We've got a chamber builder who needs a pneumatic actuator for the slit valve door on a 300 mm wafer transfer chamber. They fit four doors per chamber and build about 100 chambers a year, so plan on 400 units. It bolts under the chamber floor and pushes a 3 kg door at 45 degrees to the mounting face: 75 mm stroke, 75 mm/s, 6,750 N at 0.55 MPa. Supply can reach 0.66 MPa. Atmosphere on the door can take 2,100 N of that push. If the air is dumped, the door has to stay where it is. No grease or rubbed particles may reach the wafers, and they want to helium-check the joint in place. Aim for 2.5 million strokes between overhauls.

Fixed by the tool: four M8 screws on 117 x 123 mm, two 6.35 mm pins 127 mm apart, and a racetrack O-ring, 139.3 x 3.53, around the floor opening. The door's carrier sits in a 120 degree vee with a 24 mm round-bottomed slot and takes four M5 screws. With the door shut, the vee's apex is 154.5 mm past the mounting face along the stroke, and they need 2 mm of adjustment outward. Air ports are 3/8 NPT. The tool has 24 V inputs and wants three signals: open, 25 mm before shut, and shut, all through one plug. Room is 170 mm wide, 250 deep and 540 long with the door shut. Keep it under 18 kg, because it gets lifted from below.

We need to build it for about €2,000. We're a cylinder machine shop with one vacuum welder, and there's €8,000 for tooling in total, so don't plan on anything that needs expensive tools or a lot of seams.

The designer's answer:

**What the door asks of the ram**

- Push at full supply: 0.66 MPa x 12,272 mm² = 8,100 N. It runs from the piston through the door to the chamber, and back through the housing to the four M8 screws.
- Pull on a door that sticks: the rod takes 1,018 mm² off the area, so 0.66 x 11,254 = 7,430 N.
- Side load: the door and about 1.4 kg of moving parts above the rod, at 45 degrees, give 4.4 x 9.81 x 0.707 = 30.5 N at the vee.
- At 0.55 MPa, 6,750 - 2,100 = 4,650 N is left for the door's seal, before friction.

**Decisions**

1. **One 125 mm piston.** 6,750 N at 0.55 MPa needs 12,270 mm², which is a 125 bore. Two 90 mm cylinders side by side, with the same walls, are 214 mm wide against 170 allowed. Two pistons in line on one rod add a stroke and a piston, 115 mm, and pass 540 mm. The body is 142 mm square and 180 long.

2. **An extruded 6063-T6 body.** Boring it from solid square bar turns 61% of the section into chips. An extrusion brings the bolt holes, port rib and switch rails with it, which serves the €2,000. Its die is the one larger tool we plan for. Each cover sits between a step and a retaining ring. Pressure on a cover is 8,490 N, or about 10 MPa on the ring groove's side. Only the rear has recesses with rails. On the other sides they would leave 2 mm of wall behind the ring grooves, where flat sides leave 5.

3. **A bellows, so that nothing slides in vacuum.** A sliding shaft seal is shorter and cheaper, but it carries grease and wear into the chamber. A formed bellows that moves a quarter of its length would be 300 mm long. An edge-welded one of AM350, 47 x 33 mm with 110 folds, works between 58.5 and 133.5 mm. Each of its 220 leaves moves 75/220 = 0.34 mm.

4. **The shaft's bearing stands inside the bellows, on the air side.** Stacked below the bellows it would add 56 mm and use up the length. The rod's bush alone would leave the door hanging over 300 mm out. A 316 guide holds a bronze liner with two lands for the 19 mm shaft. The 30.5 N at the vee puts about 143 N on the upper land, or 0.4 MPa. The liner comes out from the air side, so a worn bearing doesn't scrap a welded bellows.

5. **The bellows breathes.** It displaces 73 cm³ a stroke. The air leaves through the guide's keyway, past a groove in the key's back. About 3.6 mm² is open there, so the air moves at 20 m/s. This path must stay free of grease.

6. **Angle and height of the door.** A bronze key in the liner runs in the shaft's keyway and limits turning to about half a degree in all. A dowel clocks the guide to the housing, and off-centre flats clock the fork to the shaft. A stud with an M16 x 1.5 thread sets the fork from 0.5 mm lower to 3 mm higher. A thin nut and a tab washer lock it.

7. **The thrust line.**

| Place | Load | Result |
|---|---|---|
| Shaft shoulder on stud, 125 mm² | 8,100 N push | 65 MPa |
| Stud's thread relief, 13.8 mm | 8,100 N push | 54 MPa |
| Cross pin, double shear | 7,430 N pull | 13,500 N available |
| Shaft tenon at the pin hole, 51.5 mm² | 7,430 N pull | 144 MPa |
| Stud's walls under the pin, 28 mm² | 7,430 N pull | 265 MPa |
| Four M12 bolts | 8,100 N | 2,025 N each |

8. **A billet wedge as housing.** A casting with cores breaks the tooling budget and risks pores in a vacuum wall. Welded plates load our one welder. In steel the housing would weigh about 6 kg more and take the unit to 21 kg, so it is 6061-T6. Windows on three sides give spanners access to the coupling. The O-ring groove is 2.75 mm deep for the 3.53 cord, a 22% squeeze. A 0.5 mm channel across the face lets helium reach the ring.

9. **Cover for the bellows.** A shroud on the fork passes over a fixed sleeve with 2 mm of radial gap, so they never touch. They overlap by 6 mm with the door seated.

10. **Air, signals and stops.** All valves go on the rear, because on a side face they would break the width limit. The tool's 3/8 in tube comes down the rear straight into the head valve, since an elbow that sends it out sideways would need more than the 170 mm. Each port has a meter-out valve with a pilot check, which traps the air when the supply is dumped. Three reed switches share one rear rail and read a magnet in the piston. Their leads run under a clip into one six-pole receptacle. A rubber bumper sits at each end, and the door meets its seat 2.5 mm before the upper one.

**Making it, 400 a year**

- Cylinder tube: extruded, sawn, bored from both ends, milled, hard anodised. Lead-ins keep the seals off the port and groove edges.
- Covers: turned from free-cutting steel and nickel plated. Piston: turned from 6061-T6.
- Piston rod: C45, turned, ground and hard chromed. Shaft: 316 bright bar, turned, milled and ground.
- Housing: a mitred billet, milled square and then on an angle plate.
- Fork: a turned 316 cone, milled. Guide: turned 316, with a broached keyway.
- Liner and bush: turned phosphor bronze. Key: milled phosphor bronze.
- Stud: turned from 420 stainless bar, bought hardened and tempered. Sleeve: turned 304. Shroud: turned from aluminium tube.
- Window guards: laser cut from 2 mm aluminium sheet. Tab washer: laser cut, bent at fitting. Bumpers: cut from 90 Shore A rubber strip on a steel-rule die.
- Bought: bellows with end rings, seals, retaining rings, magnet, valves, switches, receptacle and fasteners.

**Assembly and service**

1. Fit the head cover and its ring, then the piston with its rod, then the rod cover and its ring.
2. Weld the bellows to the guide. Press in the liner with its key.
3. Weld the shaft into the fork, pass it through the liner, and weld the bellows to the fork. Leak test.
4. Pin the stud to the shaft. Add the guide's O-ring, the sleeve and the shroud.
5. Set this group in the housing's pocket, fix it with screws from below and run the nut up the stud.
6. With the ram down and the tab washer on the rod, lower the housing onto its dowels. Fit the M12 bolts from the head end.
7. Turn the rod up onto the stud, set the height, jam the nut and bend the tabs.
8. Fit switches, valves, receptacle, leads, the three window guards and the flange O-ring.

To change the liner, take off the cylinder, nut, pin and stud, then draw the liner down by its head. Bring both sides of the door to the same pressure, then lock off the supply and bleed both ends before a hand goes into the windows. The checks hold pressure, and once it is bled, atmosphere on the door can drive the ram open with 2,100 N. A rule alone won't save fingers from a nut driven with 8,100 N, so screwed-on guards close the three windows. They stop 5 mm short of the windows' upright edges, which lets the bellows breathe, and the nut is more than 50 mm behind these slots. The side guards come off to reach the lower M8 screws, and go back on before air is let in. No unit ships without its guards, or before the body's wall is proven.

**Check against the brief**

- Push: met at the piston, 6,750 N at 0.55 MPa before seal friction; the door gets less.
- Stroke: met at the piston, 75 mm between bumpers, of which the door uses 72.5 before it seats. Question to the buyer: do the 6,750 N and the 75 mm count at the piston or at the door? At the door both are missed, and bore and stroke have to grow, by the seals' friction and by 2.5 mm. The model doesn't have this.
- Speed: to be tested. It is set on the two needles.
- Door of 3 kg: met if the door's centre lies near the vee, which the buyer has to confirm. The worse land then sees 0.4 MPa, where greased phosphor bronze bears 7 or more at this speed.
- Vee position: met, 154.5 mm, with 3 mm of outward adjustment.
- Fixed interfaces: met, with four holes on 117 x 123 mm, pin holes 127 mm apart, the ring's groove, the vee with its four holes, and 3/8 NPT ports.
- Helium check in place: to be tested, through the channel in the face.
- Room: met, 151 wide, 222 deep and 485 long at the upper bumper, or 488 at the highest fork setting, against 170 x 250 x 540. On its way down the rear, the tool's 3/8 in tube passes behind the upper valve and then shifts 27 mm inward over 82 mm of height. That is a bend of 70 mm radius, within the 222 mm. The upper valve's 6 mm tube leaves sideways 49 mm inside the width limit, which allows a bend of up to 46 mm radius.
- Mass: met by estimate, about 15 kg of the 18 allowed.
- Clean vacuum: nothing slides there. Leak rate to be tested.
- Door held on dumped air: to be tested.
- Signals: all three leave through one plug. Their switching points are to be tested: "open" and "shut" are set to change 1 mm before their ends. The 25 mm signal drops out again 4 mm before shut, so the tool has to latch it.
- Life: the bellows is specified for 3 million strokes against the 2.5 million asked, which its maker has yet to prove. Seals and bearings are to be tested.
- Cost: not costed, so the €2,000 isn't shown. The extrusion, billet housing, bought bellows and replaceable liner serve it, but bought parts, material and hours have to be priced.
- Tooling: not costed. One extrusion die and one steel-rule die are needed, and we need quotes for both to compare with the €8,000.
- Seams: three a unit, or 1,200 a year. Whether our one welder has the hours is still to be worked out.

Weak spots:

- The cross pin's holes have the least margin in the thrust line. The pin presses on the stud's walls with 265 MPa, so a badly stuck door could widen them in annealed 304, which yields at about 205. The stud is therefore tempered 420, with a yield of at least 500. In the shaft's tenon the pin presses with 170 MPa, against about 205 for 316. The fork's weld carries the same pull, about 125 N per mm around the shaft, and needs a pull test.
- The body wall is 5 mm behind the ring grooves. A cover's 8,490 N is 20.5 N per mm around the groove, and pulls and bends a strip of this wall with 4 + 17 = 21 MPa, or 64 if the groove's corner triples it. A 2 mm wall would see 72 and 215, about where 6063-T6 yields. The alloy bears about 70 MPa for good, but hard anodising lowers that. At the head end the counterbores of the four bolts leave only 4.1 mm, each over a width of about 8 mm. A strip there would see 5 + 22 = 27 MPa, or 82 at the groove's corner, which is too much unless the thicker wall beside it takes up load. If the wall cracked, 8,490 N could throw a cover at someone below, so before release the die needs a thicker wall, and the bolts must move outward to thicken it at the counterbores too. The model has neither change yet. The new wall then needs a pressure-cycling test.
- At the upper bumper with the fork set highest, the shroud overlaps the sleeve by only 0.5 mm. To gain more, the sleeve's neck must get longer, and the fork's groove deeper and its lip thicker by the same amount, as only 1 mm of lip is left above the groove. The model doesn't have this yet.

design.py (build123d, millimetres) builds the pieces and their assembly, and ends with product, the parts list, where each made piece names the folder of its shop programs. Its other words: bodies: what moves as one, the first standing still; joins: how the copies of a body hold; joints: a tree, each at 0 in the pose drawn; flexible: thin and springy; stops: copies that meet at the end of a range; springs: their two ends; cables: drawn only; order: each copy with the way it comes from, and how far; show: about six seconds of the product at work; set: formed after fitting; part_of: the larger machine; yearly: how many are made in a year; spec: the ratings, loads, sizes and flows of such a product; drives: what moves each axis; tools: tool points with their payload. Part 1 of 2:

FILE: design.py
"""Pneumatic slit valve door actuator for a 300 mm wafer transfer chamber."""

from math import cos, pi, radians, sin, tan

from build123d import *


LEAD_IN, SMALL_LEAD_IN = 0.5, 0.3
SLIP = 0.04  # play of a spigot in its bore

TRAVEL_OPEN, TRAVEL_SHUT, SEAT_MARGIN = 50, 25, 2.5
STROKE = TRAVEL_OPEN + TRAVEL_SHUT
END_GAP = 2  # left at the open end for the bumper's give and the fork's lowest setting
SUPPLY_MPA, SUPPLY_MAX_MPA = 0.55, 0.66

# Cylinder tube
BODY_W, TUBE_L, CORNER_CUT, TUBE_BLEND = 142, 180, 8, 2
HALF_W = BODY_W / 2
RECESS_HALF, RECESS_RAMP, RECESS_DEPTH = 44.5, 4, 3
RAIL_FOOT, RAIL_TOP, RAIL_MOUTH, RAIL_FLOOR = 5.2, 4.3, 2.3, 2.9  # half widths
REAR_RAIL_X = 32
PORT_RIB_HALF, PORT_RIB_RAMP, PORT_Y = 16, 4, 87
BORE = 125
SEAT_D, SEAT_DEPTH, SEAT_LEAD = 128, 20, 1
PORT_RELIEF_D, PORT_RELIEF_L, BORE_LEAD_L = 126.8, 8, 3  # wider than the free piston seal, which so passes the port untouched
CIRCLIP_GROOVE_D, CIRCLIP_GROOVE_W, CIRCLIP_Z = 132, 4.15, 6  # DIN 472 for a 128 bore
GROOVE_LEAD_D, GROOVE_LEAD_L = 129.6, 2.2  # leads a cover's O-ring out of that groove
CIRCLIP_T, CIRCLIP_W, CIRCLIP_LUG, CIRCLIP_GAP, CIRCLIP_EYE_D = 4, 9, 12, 24, 4
BOLT_PITCH, BOLT_D, BOLT_L, BOLT_HOLE_D = 114, 12, 180, 13.5
BOLT_CBORE_D, BOLT_CBORE_DEPTH = 21, 18
BOLT_XY = [(sx * BOLT_PITCH / 2, sy * BOLT_PITCH / 2) for sx, sy in ((1, 1), (-1, 1), (-1, -1), (1, -1))]
DOWEL_D, DOWEL_L, DOWEL_DEPTH, DOWEL_PRESS = 5, 12, 7, 0.02
DOWEL_XY = [(-44, -62), (44, -62)]
PORT_D, PORT_PITCH, PORT_THREAD, PORT_DEPTH = 17.1, 1.411, 17.5, 20  # 3/8 NPT, tapped to gauge depth
PORT_INSET, PORT_PASSAGE_D = 24, 7
PORT_Z = [PORT_INSET, TUBE_L - PORT_INSET]

# End covers
COVER_D, COVER_T, COVER_Z = SEAT_D - 0.1, 9.8, CIRCLIP_Z + CIRCLIP_T
GASKET_ID, GASKET_CORD, GASKET_GROOVE_W = SEAT_D - 4, 2.5, 3.4
HUB_D, BUMPER_OD, BUMPER_ID, BUMPER_T, BUMPER_SPIGOT = 78, 76, 50, 3, 1
HEAD_HUB_H = 12  # from the cover's outer face
BOSS_D, BOSS_H = 63, COVER_Z
ROD_PASS_D = 36.6
BUSH_OD, BUSH_L, BUSH_PRESS = 42, 17, 0.06  # the seat's nickel adds 0.016 to the press
BUSH_ID = 36.1  # closes by 0.07 when pressed in
ROD_SEAL_D, ROD_SEAL_W, ROD_SEAL_GROOVE_W, ROD_SEAL_DEEP = 44, 5.8, 6, 13.5
WIPER_D, WIPER_CASE_ID = 41, 38
WIPER_DEEP, WIPER_LIP_H = 12, 4  # its lip stays below the rod's flats with the door open

# Piston
PISTON_D, PISTON_H = BORE - 0.6, 40
WEAR_GROOVE = (121.8, 6, 10)  # root diameter, height on the piston, width
MAGNET_GROOVE = (113, 19, 6)
SEAL_GROOVE = (115, 28.5, 6)
PISTON_PILOT, PISTON_THREAD_D, PISTON_THREAD_L, PISTON_HOLE_DEPTH = 3, 20, 25, 33
SPANNER_HOLE_D, SPANNER_HOLE_R, SPANNER_HOLE_DEPTH = 6, 45, 8
FINE_PITCH, RELIEF_W, RELIEF_DEPTH = 1.5, 2.5, 1.1
PISTON_Z = COVER_Z + HEAD_HUB_H + BUMPER_T + TRAVEL_OPEN
ROD_HUB_Z = PISTON_Z + PISTON_H + TRAVEL_SHUT + BUMPER_T
ROD_HUB_H = TUBE_L - COVER_Z - ROD_HUB_Z

# Piston rod
ROD_NOMINAL = 36
ROD_D = ROD_NOMINAL - 0.1  # chrome adds 0.04
ROD_Z, ROD_TOP = PISTON_Z + PISTON_H - PISTON_PILOT, TUBE_L + 59.5
ROD_L = ROD_TOP - ROD_Z
ROD_FLATS, ROD_FLAT_L, ROD_FLAT_ANGLE = 32, 16, 135
ROD_TIP_L, ROD_TIP_TAPER = 2, 1.2
STUD_THREAD_D, ROD_THREAD_DEPTH, ROD_HOLE_DEPTH = 16, 30, 35

# Housing, with its underside as z = 0. On the flange, x runs across and s up the slope from the rod's axis.
SLOPE = 45
LOW_FACE_H, FLANGE_Z, EDGE_CHAMFER = 58.5, 136.5, 1
PAD_H = (FLANGE_Z - LOW_FACE_H - HALF_W) * cos(radians(SLOPE))
PAD_LOW, PAD_HIGH, PAD_R = -98.5, 89, 12
FLANGE_T = 21.5
WINDOW_HALF, WINDOW_FLOOR, WINDOW_ROOF, WINDOW_R, WINDOW_CHAMFER = 46, 9, 92, 9.5, 0.5
REAR_WINDOW_DEPTH, REAR_WINDOW_R = 36, 10
FLOOR_HOLE_D = 90
POCKET_R, POCKET_Y, POCKET_FLOOR, POCKET_FILLET = 47.5, 4.5, 102, 4
SPOT_FACE_D, SPOT_FACE_DEPTH = 50, 0.5  # seat of the guide's O-ring, Ra 0.8 with a circular lay
SPOT_FACE_Z = POCKET_FLOOR - SPOT_FACE_DEPTH
ROOF_CBORE_D, ROOF_CBORE_Z = 53, 94.5
GUIDE_BORE_D = 29
GUIDE_PIN_D, GUIDE_PIN_L, GUIDE_PIN_ANGLE, GUIDE_PIN_PLAY = 4, 10, 30, 0.03  # clocks the guide, and with it the door, to the flange
GUIDE_SCREW_R, GUIDE_SCREWS, GUIDE_SCREW_L = 18, 6, 12
M3_CLEAR, M4_CLEAR = 3.4, 4.5
SEAL_R, SEAL_STRAIGHT, SEAL_S, SEAL_CORD = 54.5, 58, -1, 3.53
SEAL_GROOVE_R, SEAL_GROOVE_W, SEAL_GROOVE_DEPTH = 52.9, 4.4, 2.75  # the ring is stretched onto the inner wall
CHANNEL_W, CHANNEL_DEPTH = 3, 0.5  # helium leak check
MOUNT_HOLE_D, MOUNT_X, MOUNT_S = 9, 58.5, (-60.5, 62.5)
MOUNT_CBORE_D = 15  # seats for the upper bolt heads
LOCATOR_D, LOCATOR_X, LOCATOR_S, LOCATOR_DEPTH, LOCATOR_PLAY = 6.35, 63.5, -12.5, 8, 1.6
FLANGE_TAP_S, FLANGE_TAP_DEPTH = -55.5, 10
EYE_Y, EYE_Z, EYE_DEPTH, M8_MOUTH_D = -52, 38.5, 18, 9.6
BOLT_TAP_DEPTH = 25
TIE_X, TIE_Z, TIE_TAP_DEPTH = 53.5, 24.5, 7.5
REAR_TAP_DEPTH = 11
GUARD_T, GUARD_HALF, GUARD_LOW, GUARD_HIGH, GUARD_LAP, GUARD_R = 2, 41, 1, 101, 6, 3  # 5 short of a window's upright edges, for the bellows' air
GUARD_SCREWS = [(-36, 4.5), (36, 4.5), (36, 97)]  # along a wall and up it; each guard has a fourth
SIDE_GUARD_SCREWS, REAR_GUARD_SCREWS = [*GUARD_SCREWS, (-4, 97)], [*GUARD_SCREWS, (-36, 97)]
FLANGE = Plane((0, 0, FLANGE_Z), x_dir=(1, 0, 0), z_dir=(0, -sin(radians(SLOPE)), cos(radians(SLOPE))))

# Shaft guide, with its sealing face as z = 0
GUIDE_Z = TUBE_L + SPOT_FACE_Z
GUIDE_FLANGE_D, GUIDE_FLANGE_T, GUIDE_SPIGOT_L = 51.1, 11, 4.5
GUIDE_STEM_D, GUIDE_H = 30, 67  # clear of the shaft's weld when open
GUIDE_RING_ID, GUIDE_RING_CORD, GUIDE_GROOVE_W, GUIDE_GROOVE_DEPTH = 42, 2, 2.7, 1.5
GUIDE_TAP_DEPTH, GUIDE_PIN_DEPTH = 8.5, 6
GUIDE_KEYWAY_W, GUIDE_KEYWAY_FLOOR = 6, 13.3

# Guide liner and key, at the guide's heights
LINER_OD, LINER_PRESS, LINER_PRESS_L, LINER_PLAY = 24, 0.05, 12, 0.02  # only the foot is pressed, below the bearing lands
LINER_HEAD_D, LINER_HEAD_T, LINER_TOP, LINER_ENTRY_D, LINER_LAND_Z = 28, 1.5, 66, 20, 12
GREASE_ROOM = (19.6, 29, 18)  # between the two lands: diameter, lower edge, length
KEY_Z, KEY_L, KEY_HEAD_L, KEYWAY_W = 38, 14, 18, 5
KEY_TIP_R, KEY_SEAT_R, KEY_BACK_R = 7, 11.4, 13.1  # from the shaft's axis
KEY_PLAY, KEY_HEAD_PLAY, KEY_PRESS = 0.07, 0.02, 0.03  # the tongue has the play of a DIN 6885 sliding key
KEY_W, KEY_HEAD_W = KEYWAY_W - KEY_PLAY, GUIDE_KEYWAY_W - KEY_HEAD_PLAY
KEY_TONGUE_H, KEY_H = KEY_SEAT_R - KEY_TIP_R, KEY_BACK_R - KEY_TIP_R
VENT_W, VENT_DEPTH, VENT_FLAT_R = 3, 0.8, 12.2  # the bellows breathes through the guide's keyway, which is kept free of grease

# Bellows: a leaf moves 0.34 in a stroke and bends by +-345 MPa, two thirds of what AM350 bears for good
BELLOWS_OD, BELLOWS_ID, BELLOWS_RING_T, BELLOWS_PILOT = 47, 33, 3, 2
BELLOWS_RING_D = BELLOWS_OD + 2 * LEAD_IN
BELLOWS_FOLDS, BELLOWS_LEAF = 110, 0.15
STEADY_FOLD, STEADY_T, STEADY_PLAY = 40, 3, 0.4  # a ring among the folds rides on the guide's stem, against squirm

# Sleeve and shroud
SLEEVE_OD, SLEEVE_ID = 56, GUIDE_FLANGE_D + 0.1
SLEEVE_NECK_D = 52.8  # runs into the fork's groove when open
SLEEVE_LIP_D, SLEEVE_LIP_T = 49.1, 1.2  # captive under the guide
SLEEVE_Z = TUBE_L + POCKET_FLOOR
SHROUD_OD, SHROUD_ID, SHROUD_L = 62.5, 60, 80
SHROUD_SCREW_DROP, SHROUD_SCREW_ANGLES, SHROUD_SCREW_L = 3.5, (-30, 150), 5
LOCK_WASHER = (3.1, 6.2, 0.8)  # DIN 127 for M3: bore, outside, thickness
SLIT_W, SLIT_L, SLIT_OFFSET = 0.8, 8, 8

# Fork, with the underside of its lip as z = 0
FORK_Z = TUBE_L + 234
LIP_D, LIP_T, CONE_Z, CONE_ANGLE, FORK_BLANK_D = 63.6, 1.5, 2.5, 30, 92
FORK_SPIGOT_L, FORK_SOCKET_D, FORK_SOCKET_DEPTH, FORK_TAP_DEPTH = 7, 12, 15, 4.5
FORK_GROOVE_D, FORK_GROOVE_DEPTH = 54, 7.5
FORK_FLATS, FORK_FLATS_OFFSET = 15, 0.5  # off centre, so that the shaft goes in one way only
# The shroud overlaps the sleeve by 6 with the door seated, and by 3.5 at the upper bumper.
SLEEVE_SHOULDER = FORK_Z - FORK_SPIGOT_L - TRAVEL_OPEN - END_GAP - SLEEVE_Z
SLEEVE_L = SLEEVE_SHOULDER + FORK_GROOVE_DEPTH
FORK_HALF_DEPTH, WAIST_HALF, CHEEK_HALF = 32, 24, 26.4
SLOT_R, SLOT_Z, SEAT_ANGLE = 12, 34.5, 30
# Measured from the slot's centre: "out" along the seat face, "down" square to it.
EAR_OUT, EAR_DOWN, LUG_DOWN = 23.3, 11, 27
NOTCH_OUT, NOTCH_Y, NOTCH_R, LUG_Y = 8.5, -16, 4.5, 18
DOOR_HOLE_D, DOOR_HOLE_OUT, DOOR_HOLE_Y = 5.5, 17.5, 24.5

# Shaft, with its lower shoulder as z = 0, and the coupling
SHAFT_NOMINAL = 19
SHAFT_D, SHAFT_Z = SHAFT_NOMINAL - 0.1, TUBE_L + 84
SHAFT_L = FORK_Z - FORK_SPIGOT_L - SHAFT_Z
SHAFT_FLATS, FLATS_ABOVE, FLATS_BELOW = 16, 3.5, 9.7
SHAFT_SPIGOT_L, SHAFT_TOP_FLAT_L = 11, 2.5
TENON_D, TENON_L = 11, 12  # plain: the shoulder carries the push, and the cross pin the pull
CROSS_PIN_D, CROSS_PIN_BORE, CROSS_PIN_L, CROSS_PIN_DROP = 4, 1.6, 18, 7
CROSS_PIN_DRAW = 0.04  # the tenon's hole lies so much higher, and the pin draws the shoulder shut
KEYWAY_FLOOR = KEY_TIP_R - 0.3
KEYWAY_END = GUIDE_Z + KEY_Z + (KEY_L - KEYWAY_W) / 2 + TRAVEL_OPEN + END_GAP - SHAFT_Z
STUD_HEAD_L = 15.5  # the fork can be set 0.5 lower or 3 higher than it stands
STUD_THREAD_L, STUD_SOCKET_DEPTH, STUD_RELIEF_R = 33, TENON_L + 0.5, 1
NUT_FLATS, NUT_H = 24, 8
WASHER_D, WASHER_ID, WASHER_T = 51, 16.3, 0.5
TAB_W, TAB_SLIT, TAB_CORNER, TAB_GAP, TAB_BEND_R, TAB_K = 9, 0.8, 1.5, 0.4, 0.5, 0.5
# Each pair of tabs: its direction, the flats that it lies on, its tip in the flat blank, the way it is bent.
TABS = [(0, ROD_FLATS, 25, -1), (60, NUT_FLATS, 25, 0), (120, NUT_FLATS, 21, 1)]

# Air fittings, tie mounts and switches
AIR_TUBE_D, AIR_WAY_D, FITTING_D, FITTING_LEG = 9.6, 7, 20.6, 23
COLLAR_D, COLLAR_T, COLLAR_NECK_D, COLLAR_LIFT, COLLAR_SUNK, COLLAR_BARB_D = 19.5, 1.5, 14, 3, 6, 15.5
NIPPLE_L, NIPPLE_FLATS, NIPPLE_HEX_L = 10, 19, 6
NIPPLE_GAP = 2  # a taper thread seals before its hexagon seats
BANJO_D, BANJO_H, BANJO_TUBE_Z, BANJO_PILOT_Z, BANJO_REACH = 22, 46, 20, 38, 8  # the head end's valve
KNOB_D, KNOB_L, PILOT_D, PILOT_TUBE_D, PILOT_L, PILOT_DEPTH = 12, 10, 10, 4, 20, 12
VALVE_STANDOFF, VALVE_D, VALVE_HALF, VALVE_NOSE_D, VALVE_NOSE_L = 26, 26, 12, 18, 18
VALVE_BLOCK, VALVE_BLOCK_Z, VALVE_CONE_L = 17, 10, 5
VALVE_PILOT_Z = 14
COLLET_D, COLLET_NECK_D, COLLET_BORE, COLLET_L = 11.5, 9, 6, 6
TIE_W, TIE_L, TIE_BASE_T, TIE_H, TIE_SCREW_L = 9.7, 15, 2.5, 8, 8
TIE_BRIDGE_W, TIE_WALL = 3, 1.8
SWITCH_L, SWITCH_W, SWITCH_H, SWITCH_LEAD_D, SWITCH_LEAD_Z = 22, 7, 6, 2.7, 7
SWITCH_SCREW_D, SWITCH_SCREW_L = 2.5, 8
SWITCH_PLAY = 0.25  # a side in the rail, until its screw lifts it against the dovetail
SWITCH_Y = HALF_W - RECESS_DEPTH + SWITCH_PLAY * RECESS_DEPTH / (RAIL_FLOOR - RAIL_MOUTH)
SWITCH_REACH, SWITCH_MARGIN = 10.5, 1  # a switch is closed while the magnet is so near; how far from an end it may say so
SLOW_DOWN = 25  # the last part of the way to the seat
MAGNET_OPEN_Z = PISTON_Z - TRAVEL_OPEN + MAGNET_GROOVE[1] + MAGNET_GROOVE[2] / 2
MAGNET_SEATED_Z = MAGNET_OPEN_Z + STROKE - SEAT_MARGIN
SWITCH_Z = [MAGNET_OPEN_Z + SWITCH_MARGIN - SWITCH_REACH, MAGNET_SEATED_Z - SLOW_DOWN + SWITCH_REACH, MAGNET_SEATED_Z - SWITCH_MARGIN + SWITCH_REACH]
PLUG_X, PLUG_Z, PLUG_SIZE, PLUG_SCREW_PITCH, PLUG_FOOT_T = 46, 118, (28, 18, 16), 38, 3
LEAD_X, LEAD_PITCH, PLUG_LEAD_H, PLUG_LEAD_DEPTH = 53.5, 3, 4, 3
CLIP_Z, CLIP_W, CLIP_WALL = 60, 10, 2

UP = (Align.CENTER, Align.CENTER, Align.MIN)
DOWN = (Align.CENTER, Align.CENTER, Align.MAX)


def half_section(points):
    """The half section of a round piece, from (diameter, z) corners."""
    with BuildSketch(Plane.XZ, mode=Mode.PRIVATE) as section:
        Polygon(*[(d / 2, z) for d, z in points], align=None)
    return section.sketch


def band(inner, outer, z, width):
    """The half section of a plain ring or groove."""
    return half_section([(inner, z), (outer, z), (outer, z + width), (inner, z + width)])


def facing(origin, direction):
    """A place whose z axis points along direction."""
    return Location(Plane(origin, z_dir=direction))


def radial(angle, radius, z):
    """A place on a round piece whose z axis points outward."""
    way = Vector(cos(radians(angle)), sin(radians(angle)), 0)
    return facing(way * radius + Vector(0, 0, z), way)


def tube_outline():
    """Corners of the extruded section, counterclockwise from the front left."""
    floor = HALF_W - RECESS_DEPTH

    def mirrored(half):
        return [(-t, h) for t, h in half[::-1]] + half

    def rail(at):
        return [(at + t, h) for t, h in mirrored([(RAIL_FLOOR, floor), (RAIL_MOUTH, HALF_W), (RAIL_TOP, HALF_W), (RAIL_FOOT, floor)])]

    shoulders = mirrored([(RECESS_HALF, floor), (RECESS_HALF + RECESS_RAMP, HALF_W), (HALF_W - CORNER_CUT, HALF_W)])
    port_rib = mirrored([(PORT_RIB_HALF, PORT_Y), (PORT_RIB_HALF + PORT_RIB_RAMP, floor)])
    rear = shoulders[:3] + rail(-REAR_RAIL_X) + port_rib + rail(REAR_RAIL_X) + shoulders[3:]
    flat = mirrored([(HALF_W - CORNER_CUT, HALF_W)])  # a recess here would thin the wall behind the ring grooves to 2
    corners = []
    for (c, s), side in zip(((1, 0), (0, 1), (-1, 0), (0, -1)), (flat, flat, rear, flat)):
        corners += [(t * c + h * s, t * s - h * c) for t, h in side]
    return corners


def tube_section():
    """The extruded outline, with its shoulders and corners blended."""
    with BuildSketch(mode=Mode.PRIVATE) as section:
        Polygon(*tube_outline(), align=None)
        fillet([v for v in section.vertices() if min(abs(v.X), abs(v.Y)) > RECESS_HALF - 1], TUBE_BLEND)
    return section.sketch


def tube_seat():
    """An end of the bore, as (diameter, depth): the cover's seat, the relief at the port, and the piston seal's lead-in."""
    relief_end = SEAT_DEPTH + PORT_RELIEF_L
    seat = [(SEAT_D + 2 * SEAT_LEAD, 0), (SEAT_D, 2 * SEAT_LEAD), (SEAT_D, SEAT_DEPTH)]
    return [*seat, (PORT_RELIEF_D, SEAT_DEPTH), (PORT_RELIEF_D, relief_end), (BORE, relief_end + BORE_LEAD_L)]


GROOVE_END = CIRCLIP_Z + CIRCLIP_GROOVE_W
GROOVE_LEAD = [(GROOVE_LEAD_D, GROOVE_END), (SEAT_D, GROOVE_END + GROOVE_LEAD_L)]


def from_rod_end(profile):
    return [(d, TUBE_L - depth) for d, depth in profile]


def make_cylinder_tube():
    with BuildPart() as tube:
        with BuildSketch():
            add(tube_section())
            with Locations(*BOLT_XY):
                Circle(BOLT_HOLE_D / 2, mode=Mode.SUBTRACT)
        extrude(amount=TUBE_L)
        revolve(half_section([(0, 0), *tube_seat(), *from_rod_end(tube_seat())[::-1], (0, TUBE_L)]), Axis.Z, mode=Mode.SUBTRACT)
        groove = [(BORE, CIRCLIP_Z), (CIRCLIP_GROOVE_D, CIRCLIP_Z), (CIRCLIP_GROOVE_D, GROOVE_END), *GROOVE_LEAD, (BORE, GROOVE_END + GROOVE_LEAD_L)]
        for profile in (groove, from_rod_end(groove)):
            revolve(half_section(profile), Axis.Z, mode=Mode.SUBTRACT)
        with Locations(*BOLT_XY):
            Cylinder(BOLT_CBORE_D / 2, BOLT_CBORE_DEPTH, align=UP, mode=Mode.SUBTRACT)
        with Locations(*[(x, y, TUBE_L) for x, y in DOWEL_XY]):
            CounterSinkHole((DOWEL_D - DOWEL_PRESS) / 2, DOWEL_D / 2 + 0.3, DOWEL_DEPTH, 90)
        with Locations(*[facing((0, PORT_Y, z), (0, 1, 0)) for z in PORT_Z]):
            Cylinder(PORT_D / 2, PORT_DEPTH, align=DOWN, mode=Mode.SUBTRACT)
            Cylinder(PORT_PASSAGE_D / 2, PORT_Y - BORE / 2 + 1, align=DOWN, mode=Mode.SUBTRACT)
    return tube.part


def cover_rim():
    """The rim of both covers, from the outer face inward."""
    return [(COVER_D - 2 * SMALL_LEAD_IN, 0), (COVER_D, SMALL_LEAD_IN), (COVER_D, COVER_T - SMALL_LEAD_IN), (COVER_D - 2 * SMALL_LEAD_IN, COVER_T)]


def cover_hub(height):
    """The inner side of a cover: a hub with a spigot for the bumper."""
    end = height + BUMPER_SPIGOT
    return [(HUB_D, COVER_T), (HUB_D, height - LEAD_IN), (HUB_D - 2 * LEAD_IN, height), (BUMPER_ID - 0.1, height), (BUMPER_ID - 0.1, end - SMALL_LEAD_IN), (BUMPER_ID - 0.1 - 2 * SMALL_LEAD_IN, end)]


GASKET_GROOVE = (GASKET_ID, (COVER_T - GASKET_GROOVE_W) / 2, GASKET_GROOVE_W)


def make_head_cover():
    with BuildPart() as cover:
        revolve(half_section([(0, 0), *cover_rim(), *cover_hub(HEAD_HUB_H), (0, HEAD_HUB_H + BUMPER_SPIGOT)]), Axis.Z)
        revolve(band(GASKET_ID, SEAT_D, *GASKET_GROOVE[1:]), Axis.Z, mode=Mode.SUBTRACT)
    return cover.part


ROD_COVER_END = ROD_HUB_H + BUMPER_SPIGOT
ROD_COVER_BOSS = [(BOSS_D - 2 * LEAD_IN, -BOSS_H), (BOSS_D, LEAD_IN - BOSS_H), (BOSS_D, 0)]
WIPER_SEAT = [(WIPER_D + 0.6, -BOSS_H), (WIPER_D, 0.3 - BOSS_H), (WIPER_D, WIPER_DEEP - BOSS_H), (ROD_PASS_D, WIPER_DEEP - BOSS_H)]
BUSH_SEAT = [(BUSH_OD + 2 * LEAD_IN, ROD_COVER_END), (BUSH_OD, ROD_COVER_END - LEAD_IN), (BUSH_OD, ROD_COVER_END - BUSH_L), (ROD_PASS_D, ROD_COVER_END - BUSH_L)]
ROD_SEAL_GROOVE = (ROD_SEAL_D, ROD_SEAL_DEEP - BOSS_H, ROD_SEAL_GROOVE_W)


def make_rod_cover():
    """Its z axis points into the cylinder, from the face under the retaining ring."""
    with BuildPart() as cover:
        revolve(half_section([*ROD_COVER_BOSS, *cover_rim(), *cover_hub(ROD_HUB_H), *BUSH_SEAT, *WIPER_SEAT[::-1]]), Axis.Z)
        revolve(band(GASKET_ID, SEAT_D, *GASKET_GROOVE[1:]), Axis.Z, mode=Mode.SUBTRACT)
        revolve(band(ROD_NOMINAL, *ROD_SEAL_GROOVE), Axis.Z, mode=Mode.SUBTRACT)
    return cover.part


def plain_bush(inner, outer, length):
    with BuildPart() as bush:
        Cylinder(outer / 2, length, align=UP)
        Hole(inner / 2)
        chamfer(bush.edges().filter_by(GeomType.CIRCLE), LEAD_IN)
    return bush.part


def make_rod_bush():
    return plain_bush(BUSH_ID, BUSH_OD + BUSH_PRESS, BUSH_L)


def make_bumper():
    with BuildPart() as bumper:
        with BuildSketch():
            Circle(BUMPER_OD / 2)
            Circle(BUMPER_ID / 2, mode=Mode.SUBTRACT)
        extrude(amount=BUMPER_T)
    return bumper.part


PISTON_SOCKET = [(ROD_NOMINAL + 2 * LEAD_IN, PISTON_H), (ROD_NOMINAL, PISTON_H - LEAD_IN), (ROD_NOMINAL, PISTON_H - PISTON_PILOT)]


def make_piston():
    with BuildPart() as piston:
        Cylinder(PISTON_D / 2, PISTON_H, align=UP)
        chamfer(piston.edges().filter_by(GeomType.CIRCLE), 2 * LEAD_IN)
        for root, z, width in (WEAR_GROOVE, MAGNET_GROOVE, SEAL_GROOVE):
            revolve(band(root, BORE, z, width), Axis.Z, mode=Mode.SUBTRACT)
        revolve(half_section([(0, PISTON_H), *PISTON_SOCKET, (0, PISTON_H - PISTON_PILOT)]), Axis.Z, mode=Mode.SUBTRACT)
        with Locations((0, 0, PISTON_H)):
            Hole(PISTON_THREAD_D / 2, PISTON_HOLE_DEPTH)
        with GridLocations(2 * SPANNER_HOLE_R, 0, 2, 1):
            Cylinder(SPANNER_HOLE_D / 2, SPANNER_HOLE_DEPTH, align=UP, mode=Mode.SUBTRACT)
    return piston.part


def threaded_end(d, length, shoulder):
    """A fine thread that hangs from a shoulder, from its tip upward."""
    return [(d - 2 * FINE_PITCH, shoulder - length), (d, shoulder - length + FINE_PITCH), (d, shoulder)]


def relief(d, shoulder):
    """The run-out groove of such a thread: root diameter, lower edge, width."""
    return (d - 2 * RELIEF_DEPTH, shoulder - RELIEF_W, RELIEF_W)


def rod_profile(d=ROD_D):
    return [*threaded_end(PISTON_THREAD_D, PISTON_THREAD_L, 0), (ROD_D - 1.6, 0), (d, 0.8 + (d - ROD_D) / 2), (d, ROD_L - ROD_TIP_L), (ROD_D - 2 * ROD_TIP_TAPER, ROD_L)]


def make_piston_rod():
    with BuildPart() as rod:
        revolve(half_section([(0, -PISTON_THREAD_L), *rod_profile(), (0, ROD_L)]), Axis.Z)
        root, z, width = relief(PISTON_THREAD_D, 0)
        revolve(band(root, ROD_D, z, width), Axis.Z, mode=Mode.SUBTRACT)
        with Locations((0, 0, ROD_L)):
            Hole(STUD_THREAD_D / 2, ROD_HOLE_DEPTH)
            with PolarLocations(ROD_FLATS / 2, 2):
                Box(ROD_D, ROD_D, ROD_FLAT_L, align=(Align.MIN, Align.CENTER, Align.MAX), mode=Mode.SUBTRACT)
    return rod.part


def window_outline():
    """Corners (y, z) of the side windows; the front of their roof is the underside of the flange."""
    under = FLANGE_Z - FLANGE_T / cos(radians(SLOPE))
    return [(-WINDOW_HALF, WINDOW_FLOOR), (WINDOW_HALF, WINDOW_FLOOR), (WINDOW_HALF, WINDOW_ROOF), (WINDOW_ROOF - under, WINDOW_ROOF), (-WINDOW_HALF, under - WINDOW_HALF)]


GUIDE_SCREW_XY = [(GUIDE_SCREW_R * cos(2 * pi * k / GUIDE_SCREWS), GUIDE_SCREW_R * sin(2 * pi * k / GUIDE_SCREWS)) for k in range(GUIDE_SCREWS)]
GUIDE_PIN_XY = (GUIDE_SCREW_R * cos(radians(GUIDE_PIN_ANGLE)), GUIDE_SCREW_R * sin(radians(GUIDE_PIN_ANGLE)))
PLUG_SCREW_XZ = [(PLUG_X + way * PLUG_SCREW_PITCH / 2, PLUG_Z) for way in (-1, 1)]
CLIP_SCREW_XZ = (PLUG_SCREW_XZ[1][0], CLIP_Z)
REAR_TAP_XZ = [*PLUG_SCREW_XZ, CLIP_SCREW_XZ]


def make_housing():
    with BuildPart() as housing:
        # Wedge
        with BuildSketch(Plane.YZ):
            Polygon((-HALF_W, 0), (HALF_W, 0), (HALF_W, FLANGE_Z + HALF_W), (-HALF_W, FLANGE_Z - HALF_W), align=None)
        extrude(amount=HALF_W, both=True)
        chamfer(housing.edges().filter_by(Axis.Z), EDGE_CHAMFER)
        # Flange pad: a shallow step at the low end, cut right through at the high end
        for end, depth in ((-1, PAD_H), (1, BODY_W)):
            with BuildSketch(FLANGE):
                with Locations((0, end * HALF_W)):
                    Rectangle(2 * BODY_W, BODY_W)
                with Locations((0, (PAD_LOW + PAD_HIGH) / 2)):
                    RectangleRounded(BODY_W, PAD_HIGH - PAD_LOW, PAD_R, mode=Mode.SUBTRACT)
            extrude(amount=-depth, mode=Mode.SUBTRACT)
        # Floor opening and windows
        Cylinder(FLOOR_HOLE_D / 2, WINDOW_ROOF / 3, align=UP, mode=Mode.SUBTRACT)
        with BuildSketch(Plane.YZ) as side_window:
            Polygon(*window_outline(), align=None)
            fillet(side_window.vertices(), WINDOW_R)
        extrude(amount=HALF_W, both=True, mode=Mode.SUBTRACT)
        with BuildSketch(Plane.XZ.offset(-HALF_W)):
            with Locations((0, (WINDOW_FLOOR + WINDOW_ROOF) / 2)):
                RectangleRounded(2 * WINDOW_HALF, WINDOW_ROOF - WINDOW_FLOOR, REAR_WINDOW_R)
        extrude(amount=REAR_WINDOW_DEPTH, mode=Mode.SUBTRACT)
        walls = [housing.faces().sort_by(axis)[end] for axis, end in ((Axis.X, 0), (Axis.X, -1), (Axis.Y, -1))]
        chamfer([edge for wall in walls for edge in wall.inner_wires()[0].edges()], WINDOW_CHAMFER)
        # Bellows pocket, open toward the low end
        with BuildPart(mode=Mode.SUBTRACT) as pocket:
            with BuildSketch(Plane.XY.offset(POCKET_FLOOR)):
                with Locations((0, POCKET_Y - HALF_W)):
                    SlotCenterToCenter(BODY_W, 2 * POCKET_R, rotation=90)
            extrude(amount=BODY_W)
            fillet(pocket.edges().group_by(Axis.Z)[0], POCKET_FILLET)
        # Seat of the shaft guide
        with Locations((0, 0, ROOF_CBORE_Z)):
            Cylinder(ROOF_CBORE_D / 2, ROOF_CBORE_D / 2, align=DOWN, mode=Mode.SUBTRACT)
        with Locations((0, 0, SPOT_FACE_Z)):
            Cylinder(SPOT_FACE_D / 2, SPOT_FACE_DEPTH, align=UP, mode=Mode.SUBTRACT)
            CounterSinkHole(GUIDE_BORE_D / 2, GUIDE_BORE_D / 2 + SMALL_LEAD_IN, SPOT_FACE_Z - WINDOW_ROOF, 90)
            with Locations(*GUIDE_SCREW_XY):
                Hole(M4_CLEAR / 2, SPOT_FACE_Z - WINDOW_ROOF)
            with Locations(GUIDE_PIN_XY):
                CounterSinkHole((GUIDE_PIN_D + GUIDE_PIN_PLAY) / 2, GUIDE_PIN_D / 2 + SMALL_LEAD_IN, SPOT_FACE_Z - WINDOW_ROOF, 90)
        # Seal groove, leak-check channel and flange holes
        with BuildSketch(FLANGE):
            with Locations((0, SEAL_S)):
                SlotCenterToCenter(SEAL_STRAIGHT, 2 * (SEAL_GROOVE_R + SEAL_GROOVE_W), rotation=90)
                SlotCenterToCenter(SEAL_STRAIGHT, 2 * SEAL_GROOVE_R, rotation=90, mode=Mode.SUBTRACT)
        extrude(amount=-SEAL_GROOVE_DEPTH, mode=Mode.SUBTRACT)
        with BuildSketch(FLANGE):
            with Locations((-LOCATOR_X, LOCATOR_S)):
                Circle(LOCATOR_D / 2)
            with Locations((LOCATOR_X, LOCATOR_S)):
                SlotCenterToCenter(LOCATOR_PLAY, LOCATOR_D)
        extrude(amount=-LOCATOR_DEPTH, mode=Mode.SUBTRACT)
        with Locations(FLANGE):
            with Locations((0, SEAL_S)):
                Box(2 * BODY_W, CHANNEL_W, CHANNEL_DEPTH, align=DOWN, mode=Mode.SUBTRACT)
            with Locations(*[(x, s) for x in (-MOUNT_X, MOUNT_X) for s in MOUNT_S]):
                Cylinder(MOUNT_HOLE_D / 2, FLANGE_T + 1, align=DOWN, mode=Mode.SUBTRACT)
            with Locations(*[(x, MOUNT_S[1], -FLANGE_T) for x in (-MOUNT_X, MOUNT_X)]):
                Cylinder(MOUNT_CBORE_D / 2, 2 * FLANGE_T, align=DOWN, mode=Mode.SUBTRACT)
            with Locations((0, FLANGE_TAP_S)):
                CounterSinkHole(8 / 2, M8_MOUTH_D / 2, FLANGE_TAP_DEPTH, 90)
        # Tapped holes and dowel holes
        with Locations(*[facing((side * HALF_W, EYE_Y, EYE_Z), (side, 0, 0)) for side in (-1, 1)]):
            CounterSinkHole(8 / 2, M8_MOUTH_D / 2, EYE_DEPTH, 90)
        with Locations(*BOLT_XY):
            Cylinder(BOLT_D / 2, BOLT_TAP_DEPTH, align=UP, mode=Mode.SUBTRACT)
        with Locations(*[facing((x, y, 0), (0, 0, -1)) for x, y in DOWEL_XY]):
            CounterSinkHole((DOWEL_D + SLIP) / 2, DOWEL_D / 2 + 0.3, DOWEL_DEPTH, 90)
        with Locations(*[facing((x, -HALF_W, TIE_Z), (0, -1, 0)) for x in (-TIE_X, TIE_X)]):
            Hole(3 / 2, TIE_TAP_DEPTH)
        with Locations(*[facing((x, HALF_W, z), (0, 1, 0)) for x, z in REAR_TAP_XZ]):
            Hole(4 / 2, REAR_TAP_DEPTH)
        with Locations(*[facing((side * HALF_W, y, z), (side, 0, 0)) for side in (-1, 1) for y, z in SIDE_GUARD_SCREWS]):
            Hole(3 / 2, TIE_TAP_DEPTH)
        with Locations(*[facing((x, HALF_W, z), (0, 1, 0)) for x, z in REAR_GUARD_SCREWS]):
            Hole(3 / 2, TIE_TAP_DEPTH)
    return housing.part


def pilot(d, start, end):
    """A spigot from a shoulder at start to its chamfered end."""
    back = LEAD_IN if end < start else -LEAD_IN
    return [(d, start), (d, end + back), (d - 2 * LEAD_IN, end)]


def socket(d, mouth, floor, next_d):
    """A chamfered bore from its mouth to a shoulder."""
    inward = LEAD_IN if floor > mouth else -LEAD_IN
    return [(d + 2 * LEAD_IN, mouth), (d, mouth + inward), (d, floor), (next_d, floor)]


BELLOWS_PILOT_D = BELLOWS_ID - 0.1
GUIDE_REBATE_D, GUIDE_REBATE_H = SLEEVE_LIP_D - 0.1, SPOT_FACE_DEPTH + SLEEVE_LIP_T
GUIDE_FOOT = [*pilot(GUIDE_BORE_D - SLIP, 0, -GUIDE_SPIGOT_L)[::-1], (GUIDE_REBATE_D, 0), (GUIDE_REBATE_D, GUIDE_REBATE_H), (GUIDE_FLANGE_D - 2 * SMALL_LEAD_IN, GUIDE_REBATE_H), (GUIDE_FLANGE_D, GUIDE_REBATE_H + SMALL_LEAD_IN)]
GUIDE_STEM = [(GUIDE_FLANGE_D, GUIDE_FLANGE_T - LEAD_IN), (GUIDE_FLANGE_D - 2 * LEAD_IN, GUIDE_FLANGE_T), *pilot(BELLOWS_PILOT_D, GUIDE_FLANGE_T, GUIDE_FLANGE_T + BELLOWS_PILOT), *pilot(GUIDE_STEM_D, GUIDE_FLANGE_T + BELLOWS_PILOT, GUIDE_H)]
LINER_SEAT = [(LINER_OD + 2 * LEAD_IN, -GUIDE_SPIGOT_L), (LINER_OD, LEAD_IN - GUIDE_SPIGOT_L), (LINER_OD, GUIDE_H)]


def make_shaft_guide():
    with BuildPart() as guide:
        revolve(half_section([*GUIDE_FOOT, *GUIDE_STEM, *LINER_SEAT[::-1]]), Axis.Z)
        revolve(band(GUIDE_RING_ID, GUIDE_RING_ID + 2 * GUIDE_GROOVE_W, 0, GUIDE_GROOVE_DEPTH), Axis.Z, mode=Mode.SUBTRACT)
        with Locations(*GUIDE_SCREW_XY):
            Cylinder(4 / 2, GUIDE_TAP_DEPTH, align=UP, mode=Mode.SUBTRACT)
        with Locations(facing((*GUIDE_PIN_XY, 0), (0, 0, -1))):
            CounterSinkHole((GUIDE_PIN_D - DOWEL_PRESS) / 2, GUIDE_PIN_D / 2 + SMALL_LEAD_IN, GUIDE_PIN_DEPTH, 90)
        with Locations((0, 0, -GUIDE_SPIGOT_L)):
            Box(GUIDE_KEYWAY_FLOOR, GUIDE_KEYWAY_W, GUIDE_SPIGOT_L + GUIDE_H, align=(Align.MIN, Align.CENTER, Align.MIN), mode=Mode.SUBTRACT)
    return guide.part


LINER_FOOT_Z, LINER_PRESS_END = -GUIDE_SPIGOT_L - LINER_HEAD_T, LINER_PRESS_L - GUIDE_SPIGOT_L
LINER_HEAD = [(LINER_HEAD_D - 2 * SMALL_LEAD_IN, LINER_FOOT_Z), (LINER_HEAD_D, LINER_FOOT_Z + SMALL_LEAD_IN), (LINER_HEAD_D, -GUIDE_SPIGOT_L)]
LINER_OUTSIDE = [(LINER_OD + LINER_PRESS, -GUIDE_SPIGOT_L), (LINER_OD + LINER_PRESS, LINER_PRESS_END), *pilot(LINER_OD - LINER_PLAY, LINER_PRESS_END + 2 * LEAD_IN, LINER_TOP)]
LINER_BORE = [(SHAFT_NOMINAL + 2 * LEAD_IN, LINER_TOP), (SHAFT_NOMINAL, LINER_TOP - LEAD_IN), (SHAFT_NOMINAL, LINER_LAND_Z)]
LINER_ENTRY = [(LINER_ENTRY_D + 2 * LEAD_IN, LINER_FOOT_Z), (LINER_ENTRY_D, LINER_FOOT_Z + LEAD_IN), (LINER_ENTRY_D, LINER_LAND_Z - 2 * LEAD_IN)]


def make_guide_liner():
    """It goes in from the air side with its key, and an overhaul draws both out by its head; no weld is cut."""
    with BuildPart() as liner:
        revolve(half_section([*LINER_HEAD, *LINER_OUTSIDE, *LINER_BORE, *LINER_ENTRY[::-1]]), Axis.Z)
        revolve(band(SHAFT_NOMINAL - 1, *GREASE_ROOM), Axis.Z, mode=Mode.SUBTRACT)
        # Flat for the key's head, and slot for its tongue
        with Locations((KEY_SEAT_R, 0, KEY_Z)):
            Box(LINER_OD, LINER_OD, KEY_HEAD_L + 2, align=(Align.MIN, Align.CENTER, Align.CENTER), mode=Mode.SUBTRACT)
        with BuildSketch(Plane.YZ):
            with Locations((0, KEY_Z)):
                SlotOverall(KEY_L, KEY_W - KEY_PRESS, rotation=90)
        extrude(amount=LINER_OD, mode=Mode.SUBTRACT)
        # Flat on the head, which leaves the bellows' vent open to the window
        with Locations((VENT_FLAT_R, 0, LINER_FOOT_Z)):
            Box(LINER_HEAD_D, LINER_HEAD_D, LINER_HEAD_T, align=(Align.MIN, Align.CENTER, Align.MIN), mode=Mode.SUBTRACT)
    return liner.part


def make_guide_key():
    """A stepped parallel key along x: its tongue, at z = 0, runs in the shaft's keyway, and its head lies in the guide's."""
    with BuildPart() as key:
        with BuildSketch():
            SlotOverall(KEY_L, KEY_W)
        extrude(amount=KEY_TONGUE_H)
        chamfer(key.edges().group_by(Axis.Z)[0], SMALL_LEAD_IN)
        with BuildSketch(Plane.XY.offset(KEY_TONGUE_H)):
            SlotOverall(KEY_HEAD_L, KEY_HEAD_W)
        extrude(amount=KEY_H - KEY_TONGUE_H)
        # Groove in its back, for the bellows' air
        with Locations((0, 0, KEY_H)):
            Box(2 * KEY_HEAD_L, VENT_W, VENT_DEPTH, align=DOWN, mode=Mode.SUBTRACT)
    return key.part


def shaft_profile(d=SHAFT_D):
    edge = 0.3 + (d - SHAFT_D) / 2
    body = [(SHAFT_D - 0.6, 0), (d, edge), (d, SHAFT_L - edge), (SHAFT_D - 0.6, SHAFT_L)]
    return [*pilot(TENON_D - SLIP, 0, -TENON_L)[::-1], *body, *pilot(FORK_SOCKET_D - SLIP, SHAFT_L, SHAFT_L + SHAFT_SPIGOT_L)]


def make_shaft():
    with BuildPart() as shaft:
        revolve(half_section([(0, -TENON_L), *shaft_profile(), (0, SHAFT_L + SHAFT_SPIGOT_L)]), Axis.Z)
        # Spanner flats below, and the flats that clock the fork above
        with PolarLocations(SHAFT_FLATS / 2, 2, start_angle=90):
            Box(SHAFT_D, SHAFT_D, FLATS_ABOVE, align=(Align.MIN, Align.CENTER, Align.MIN), mode=Mode.SUBTRACT)
        with Locations((0, FORK_FLATS_OFFSET, SHAFT_L)):
            with PolarLocations((FORK_FLATS - SLIP) / 2, 2, start_angle=90):
                Box(SHAFT_D, SHAFT_D, SHAFT_TOP_FLAT_L, align=(Align.MIN, Align.CENTER, Align.MAX), mode=Mode.SUBTRACT)
        with BuildSketch(Plane.YZ.offset(KEYWAY_FLOOR)):
            with Locations((0, KEYWAY_END / 2)):
                SlotCenterToCenter(KEYWAY_END, KEYWAY_W, rotation=90)
        extrude(amount=SHAFT_D, mode=Mode.SUBTRACT)
        with Locations(radial(0, 0, CROSS_PIN_DRAW - CROSS_PIN_DROP)):
            Hole(CROSS_PIN_D / 2)
    return shaft.part


STUD_PROFILE = [*threaded_end(STUD_THREAD_D, STUD_THREAD_L, -STUD_HEAD_L), (SHAFT_D - 0.6, -STUD_HEAD_L), (SHAFT_D, 0.3 - STUD_HEAD_L), (SHAFT_D, -0.3), (SHAFT_D - 0.6, 0)]


def make_coupling_stud():
    """It slips onto the shaft's tenon; the cross pin lines up the flats of both."""
    with BuildPart() as stud:
        revolve(half_section([(0, -STUD_HEAD_L - STUD_THREAD_L), *STUD_PROFILE, *socket(TENON_D, 0, -STUD_SOCKET_DEPTH, 0)]), Axis.Z)
        root, z, width = relief(STUD_THREAD_D, -STUD_HEAD_L)
        with BuildSketch(Plane.XZ):
            with Locations((root / 2, z)):
                RectangleRounded(SHAFT_D, width, STUD_RELIEF_R, align=(Align.MIN, Align.MIN))
        revolve(axis=Axis.Z, mode=Mode.SUBTRACT)
        with PolarLocations(SHAFT_FLATS / 2, 2, start_angle=90):
            Box(SHAFT_D, SHAFT_D, FLATS_BELOW, align=(Align.MIN, Align.CENTER, Align.MAX), mode=Mode.SUBTRACT)
        with Locations(radial(0, 0, -CROSS_PIN_DROP)):
            Hole(CROSS_PIN_D / 2)
    return stud.part


def on_seat(out, down):
    """(x, z) of a point on the fork's right side, measured along and below its seat face."""
    a = radians(SEAT_ANGLE)
    return (out * cos(a) + down * sin(a), SLOT_Z + out * sin(a) - down * cos(a))


FORK_H = on_seat(EAR_OUT, 0)[1]
FORK_FOOT_Z = -FORK_SPIGOT_L - BELLOWS_PILOT
WAIST_OUT = (WAIST_HALF - LUG_DOWN * sin(radians(SEAT_ANGLE))) / cos(radians(SEAT_ANGLE))
CONE_TOP = CONE_Z + (FORK_BLANK_D - LIP_D) / 2 / tan(radians(CONE_ANGLE))
FORK_TURNED = [*pilot(BELLOWS_PILOT_D, -FORK_SPIGOT_L, FORK_FOOT_Z)[::-1], *pilot(SHROUD_ID - 0.1, 0, -FORK_SPIGOT_L)[::-1], (LIP_D, 0), (LIP_D, CONE_Z), (FORK_BLANK_D, CONE_TOP)]


def make_fork():
    with BuildPart() as fork:
        # Turned blank: spigots, lip and cone, with the shaft's socket
        hollow = socket(FORK_SOCKET_D, FORK_FOOT_Z, FORK_FOOT_Z + FORK_SOCKET_DEPTH, 0)
        revolve(half_section([*hollow[::-1], *FORK_TURNED, (FORK_BLANK_D, FORK_H + 1), (0, FORK_H + 1)]), Axis.Z)
        # Groove for the sleeve's neck, and the slot that the shaft's flats lie in
        revolve(band(BELLOWS_RING_D, FORK_GROOVE_D, -FORK_SPIGOT_L, FORK_GROOVE_DEPTH), Axis.Z, mode=Mode.SUBTRACT)
        with Locations((0, FORK_FLATS_OFFSET, FORK_FOOT_Z)):
            Box(BELLOWS_RING_D, FORK_FLATS, BELLOWS_PILOT, align=UP, mode=Mode.SUBTRACT)
        # Outline with the door's seat and slot, between the front and rear flats
        with BuildSketch(Plane.XZ):
            right = [(FORK_BLANK_D, FORK_FOOT_Z), (FORK_BLANK_D, LIP_T), (WAIST_HALF, LIP_T), on_seat(WAIST_OUT, LUG_DOWN), on_seat(EAR_OUT, LUG_DOWN), on_seat(EAR_OUT, 0)]
            Polygon(*right, (0, SLOT_Z), *[(-x, z) for x, z in right[::-1]], align=None)
            with Locations((0, SLOT_Z + SLOT_R)):
                SlotCenterToCenter(2 * SLOT_R, 2 * SLOT_R, rotation=90, mode=Mode.SUBTRACT)
        extrude(amount=FORK_HALF_DEPTH, both=True, mode=Mode.INTERSECT)
        for side in (-1, 1):
            # Cheek in front of the rear lug
            with Locations((side * (CHEEK_HALF + SLOT_R), LUG_Y, LIP_T)):
                Box(2 * SLOT_R, FORK_BLANK_D, FORK_H, align=(Align.CENTER, Align.MAX, Align.MIN), mode=Mode.SUBTRACT)
            # Notch for the front screw's head, and both screw holes
            x, z = on_seat(0, EAR_DOWN)
            a = radians(SEAT_ANGLE)
            under_ear = Plane((side * x, 0, z), x_dir=(side * cos(a), 0, sin(a)), z_dir=(side * sin(a), 0, -cos(a)))
            across = under_ear.y_dir.Y
            with BuildSketch(under_ear):
                with Locations((NOTCH_OUT + SLOT_R, across * (NOTCH_Y - SLOT_R))):
                    RectangleRounded(2 * SLOT_R, 2 * SLOT_R, NOTCH_R)
            extrude(amount=LUG_DOWN, mode=Mode.SUBTRACT)
            with BuildSketch(under_ear.offset(-EAR_DOWN - 1)):
                with Locations((DOOR_HOLE_OUT, -DOOR_HOLE_Y), (DOOR_HOLE_OUT, DOOR_HOLE_Y)):
                    Circle(DOOR_HOLE_D / 2)
            extrude(amount=LUG_DOWN + 2, mode=Mode.SUBTRACT)
        with Locations(*[radial(angle, SHROUD_ID / 2, -SHROUD_SCREW_DROP) for angle in SHROUD_SCREW_ANGLES]):
            Cylinder(3 / 2, FORK_TAP_DEPTH, align=DOWN, mode=Mode.SUBTRACT)
    return fork.part


SLEEVE_OUTSIDE = [(SLEEVE_NECK_D - 2 * SMALL_LEAD_IN, SLEEVE_L), (SLEEVE_NECK_D, SLEEVE_L - SMALL_LEAD_IN), (SLEEVE_NECK_D, SLEEVE_SHOULDER), *pilot(SLEEVE_OD, 0, SLEEVE_SHOULDER)[::-1]]
SLEEVE_BORE = [(SLEEVE_ID + 2 * SMALL_LEAD_IN, SLEEVE_L), (SLEEVE_ID, SLEEVE_L - SMALL_LEAD_IN), (SLEEVE_ID, SLEEVE_LIP_T), (SLEEVE_LIP_D + 2 * SMALL_LEAD_IN, SLEEVE_LIP_T), (SLEEVE_LIP_D, SLEEVE_LIP_T - SMALL_LEAD_IN), (SLEEVE_LIP_D, 0)]


def make_inner_sleeve():
    with BuildPart() as sleeve:
        revolve(half_section([*SLEEVE_OUTSIDE[::-1], *SLEEVE_BORE]), Axis.Z)
    return sleeve.part


def make_shroud():
    """Its top is z = 0; each screw draws a slit tab onto the fork's spigot."""
    with BuildPart() as shroud:
        Cylinder(SHROUD_OD / 2, SHROUD_L, align=DOWN)
        CounterSinkHole(SHROUD_ID / 2, SHROUD_ID / 2 + 0.4, SHROUD_L, 90)
        with GridLocations(0, 2 * SLIT_OFFSET, 1, 2):
            Box(2 * SHROUD_OD, SLIT_W, SLIT_L, align=DOWN, mode=Mode.SUBTRACT)
        with Locations(radial(0, 0, -SHROUD_SCREW_DROP)):
            Hole(M3_CLEAR / 2)
    return shroud.part

def tab_root(flats):
    """How far from the washer's centre a tab begins to bend."""
    return flats / 2 + TAB_GAP - TAB_BEND_R


def tab_washer_blank():
    """The flat outline: a disc with three pairs of tabs between slits."""
    with BuildSketch(mode=Mode.PRIVATE) as blank:
        Circle(WASHER_D / 2)
        Circle(WASHER_ID / 2, mode=Mode.SUBTRACT)
        for angle, flats, tip, _ in TABS:
            with PolarLocations(tab_root(flats), 2, start_angle=angle):
                Rectangle(WASHER_D, TAB_W + 2 * TAB_SLIT, align=(Align.MIN, Align.CENTER), mode=Mode.SUBTRACT)
            with PolarLocations(tip, 2, start_angle=angle):
                RectangleRounded(tip - tab_root(flats) + TAB_CORNER, TAB_W, TAB_CORNER, align=(Align.MAX, Align.CENTER))
    return blank.sketch


def make_tab_washer():
    """As set: one pair of tabs down on the rod's flats, one pair up on the nut, one pair spare."""
    with BuildPart() as washer:
        extrude(tab_washer_blank(), WASHER_T)
        for angle, flats, tip, way in (tab for tab in TABS if tab[3]):
            root = tab_root(flats)
            leg = tip - root - pi / 2 * (TAB_BEND_R + TAB_K * WASHER_T)
            axis_z = WASHER_T / 2 + way * (WASHER_T / 2 + TAB_BEND_R)
            with PolarLocations(root, 2, start_angle=angle):
                Box(WASHER_D, TAB_W + TAB_SLIT, 4 * WASHER_T, align=(Align.MIN, Align.CENTER, Align.CENTER), mode=Mode.SUBTRACT)
            for turn in (angle, angle + 180):
                out = Vector(cos(radians(turn)), sin(radians(turn)), 0)
                along = Vector(0, 0, 1).cross(out)
                with BuildSketch(Plane(out * root + Vector(0, 0, WASHER_T / 2), x_dir=along, z_dir=out)):
                    Rectangle(TAB_W, WASHER_T)
                revolve(axis=Axis(out * root + Vector(0, 0, axis_z), along * -way), revolution_arc=90)
                with BuildSketch(Plane(out * (root + TAB_BEND_R) + Vector(0, 0, axis_z), x_dir=(0, 0, way), z_dir=out)) as tab:
                    Rectangle(leg, TAB_W, align=(Align.MIN, Align.CENTER))
                    fillet(tab.vertices().group_by(Axis.X)[-1], TAB_CORNER)
                extrude(amount=WASHER_T)
    return washer.part


def window_guard(corners, screws):
    """A flat plate, with x along the wall and y up it."""
    with BuildPart() as guard:
        with BuildSketch() as outline:
            Polygon(*corners, align=None)
            fillet(outline.vertices(), GUARD_R)
            with Locations(*screws):
                Circle(M3_CLEAR / 2, mode=Mode.SUBTRACT)
        extrude(amount=GUARD_T)
    return guard.part


def make_side_guard():
    """One form fits both sides; its sloping edge lies on the flange."""
    slope = FLANGE_Z - FLANGE_T / cos(radians(SLOPE)) + GUARD_LAP
    return window_guard([(-GUARD_HALF, GUARD_LOW), (GUARD_HALF, GUARD_LOW), (GUARD_HALF, GUARD_HIGH), (GUARD_HIGH - slope, GUARD_HIGH), (-GUARD_HALF, slope - GUARD_HALF)], SIDE_GUARD_SCREWS)


def make_rear_guard():
    return window_guard([(-GUARD_HALF, GUARD_LOW), (GUARD_HALF, GUARD_LOW), (GUARD_HALF, GUARD_HIGH), (-GUARD_HALF, GUARD_HIGH)], REAR_GUARD_SCREWS)


# Bought parts


def make_cap_screw(d, length):
    head_d, key = {3: (5.5, 2.5), 4: (7, 3), 12: (18, 10)}[d]
    with BuildPart() as screw:
        Cylinder(head_d / 2, d, align=UP)
        chamfer(screw.edges().sort_by(Axis.Z)[-1], d / 12)
        Cylinder(d / 2, length, align=DOWN)
        chamfer(screw.edges().sort_by(Axis.Z)[0], d / 12)
        with BuildSketch(Plane.XY.offset(d)):
            RegularPolygon(key / 2, 6, major_radius=False)
        extrude(amount=-0.55 * d, mode=Mode.SUBTRACT)
    return screw.part


def make_pan_screw(d, length):
    head_d, head_h = {3: (5.6, 2.4)}[d]
    with BuildPart() as screw:
        Cylinder(head_d / 2, head_h, align=UP)
        fillet(screw.edges().sort_by(Axis.Z)[-1], head_h / 2)
        Cylinder(d / 2, length, align=DOWN)
        with BuildSketch(Plane.XY.offset(head_h)):
            Rectangle(d, d / 4)
            Rectangle(d / 4, d)
        extrude(amount=-d / 2, mode=Mode.SUBTRACT)
    return screw.part


def make_lock_nut():
    with BuildPart() as nut:
        with BuildSketch():
            RegularPolygon(NUT_FLATS / 2, 6, major_radius=False, rotation=30)
        extrude(amount=NUT_H)
        bevel = NUT_FLATS / 8 * tan(radians(30))
        turned = [(STUD_THREAD_D, 0), (NUT_FLATS - 0.2, 0), (1.25 * NUT_FLATS, bevel), (1.25 * NUT_FLATS, NUT_H - bevel), (NUT_FLATS - 0.2, NUT_H), (STUD_THREAD_D, NUT_H)]
        revolve(half_section(turned), Axis.Z, mode=Mode.INTERSECT)
    return nut.part


def make_dowel(d, length):
    with BuildPart() as dowel:
        Cylinder(d / 2, length, align=UP)
        chamfer(dowel.edges().filter_by(GeomType.CIRCLE), d / 10)
    return dowel.part


def make_spring_pin():
    with BuildPart() as pin:
        add(make_dowel(CROSS_PIN_D, CROSS_PIN_L))
        Hole(CROSS_PIN_BORE / 2)
    return pin.part


def make_o_ring(bore, cord):
    with BuildPart() as ring:
        Torus((bore + cord) / 2, cord / 2)
    return ring.part


def make_flange_o_ring():
    with BuildPart() as ring:
        with BuildSketch(mode=Mode.PRIVATE) as track:
            SlotCenterToCenter(SEAL_STRAIGHT, 2 * SEAL_R, rotation=90)
        path = track.wire()
        with BuildSketch(Plane(path @ 0, z_dir=path % 0)):
            Circle(SEAL_CORD / 2)
        sweep(path=path)
    return ring.part


def make_retaining_ring():
    outer = CIRCLIP_GROOVE_D / 2
    with BuildPart() as ring:
        with BuildSketch():
            Circle(outer)
            with Locations((0, 1)):
                Circle(outer - CIRCLIP_W + 1, mode=Mode.SUBTRACT)
            lugs = PolarLocations(outer - CIRCLIP_LUG / 2 - 2.5, 2, start_angle=73, angular_range=68)
            with lugs:
                Circle(CIRCLIP_LUG / 2)
                Circle(CIRCLIP_EYE_D / 2, mode=Mode.SUBTRACT)
            Rectangle(CIRCLIP_GAP, BODY_W, align=(Align.CENTER, Align.MIN), mode=Mode.SUBTRACT)
        extrude(amount=CIRCLIP_T)
    return ring.part


def make_split_ring(inner, outer, width):
    with BuildPart() as ring:
        revolve(band(inner, outer, 0, width), Axis.Z, revolution_arc=358)
    return ring.part


def make_piston_seal():
    root, _, width = SEAL_GROOVE
    height = 1.14 * (BORE - root) / 2
    with BuildPart() as seal:
        with BuildSketch(Plane.XZ):
            with Locations(((root + height) / 2, width / 2)):
                SlotOverall(height, width - 1.4)
        revolve(axis=Axis.Z)
    return seal.part
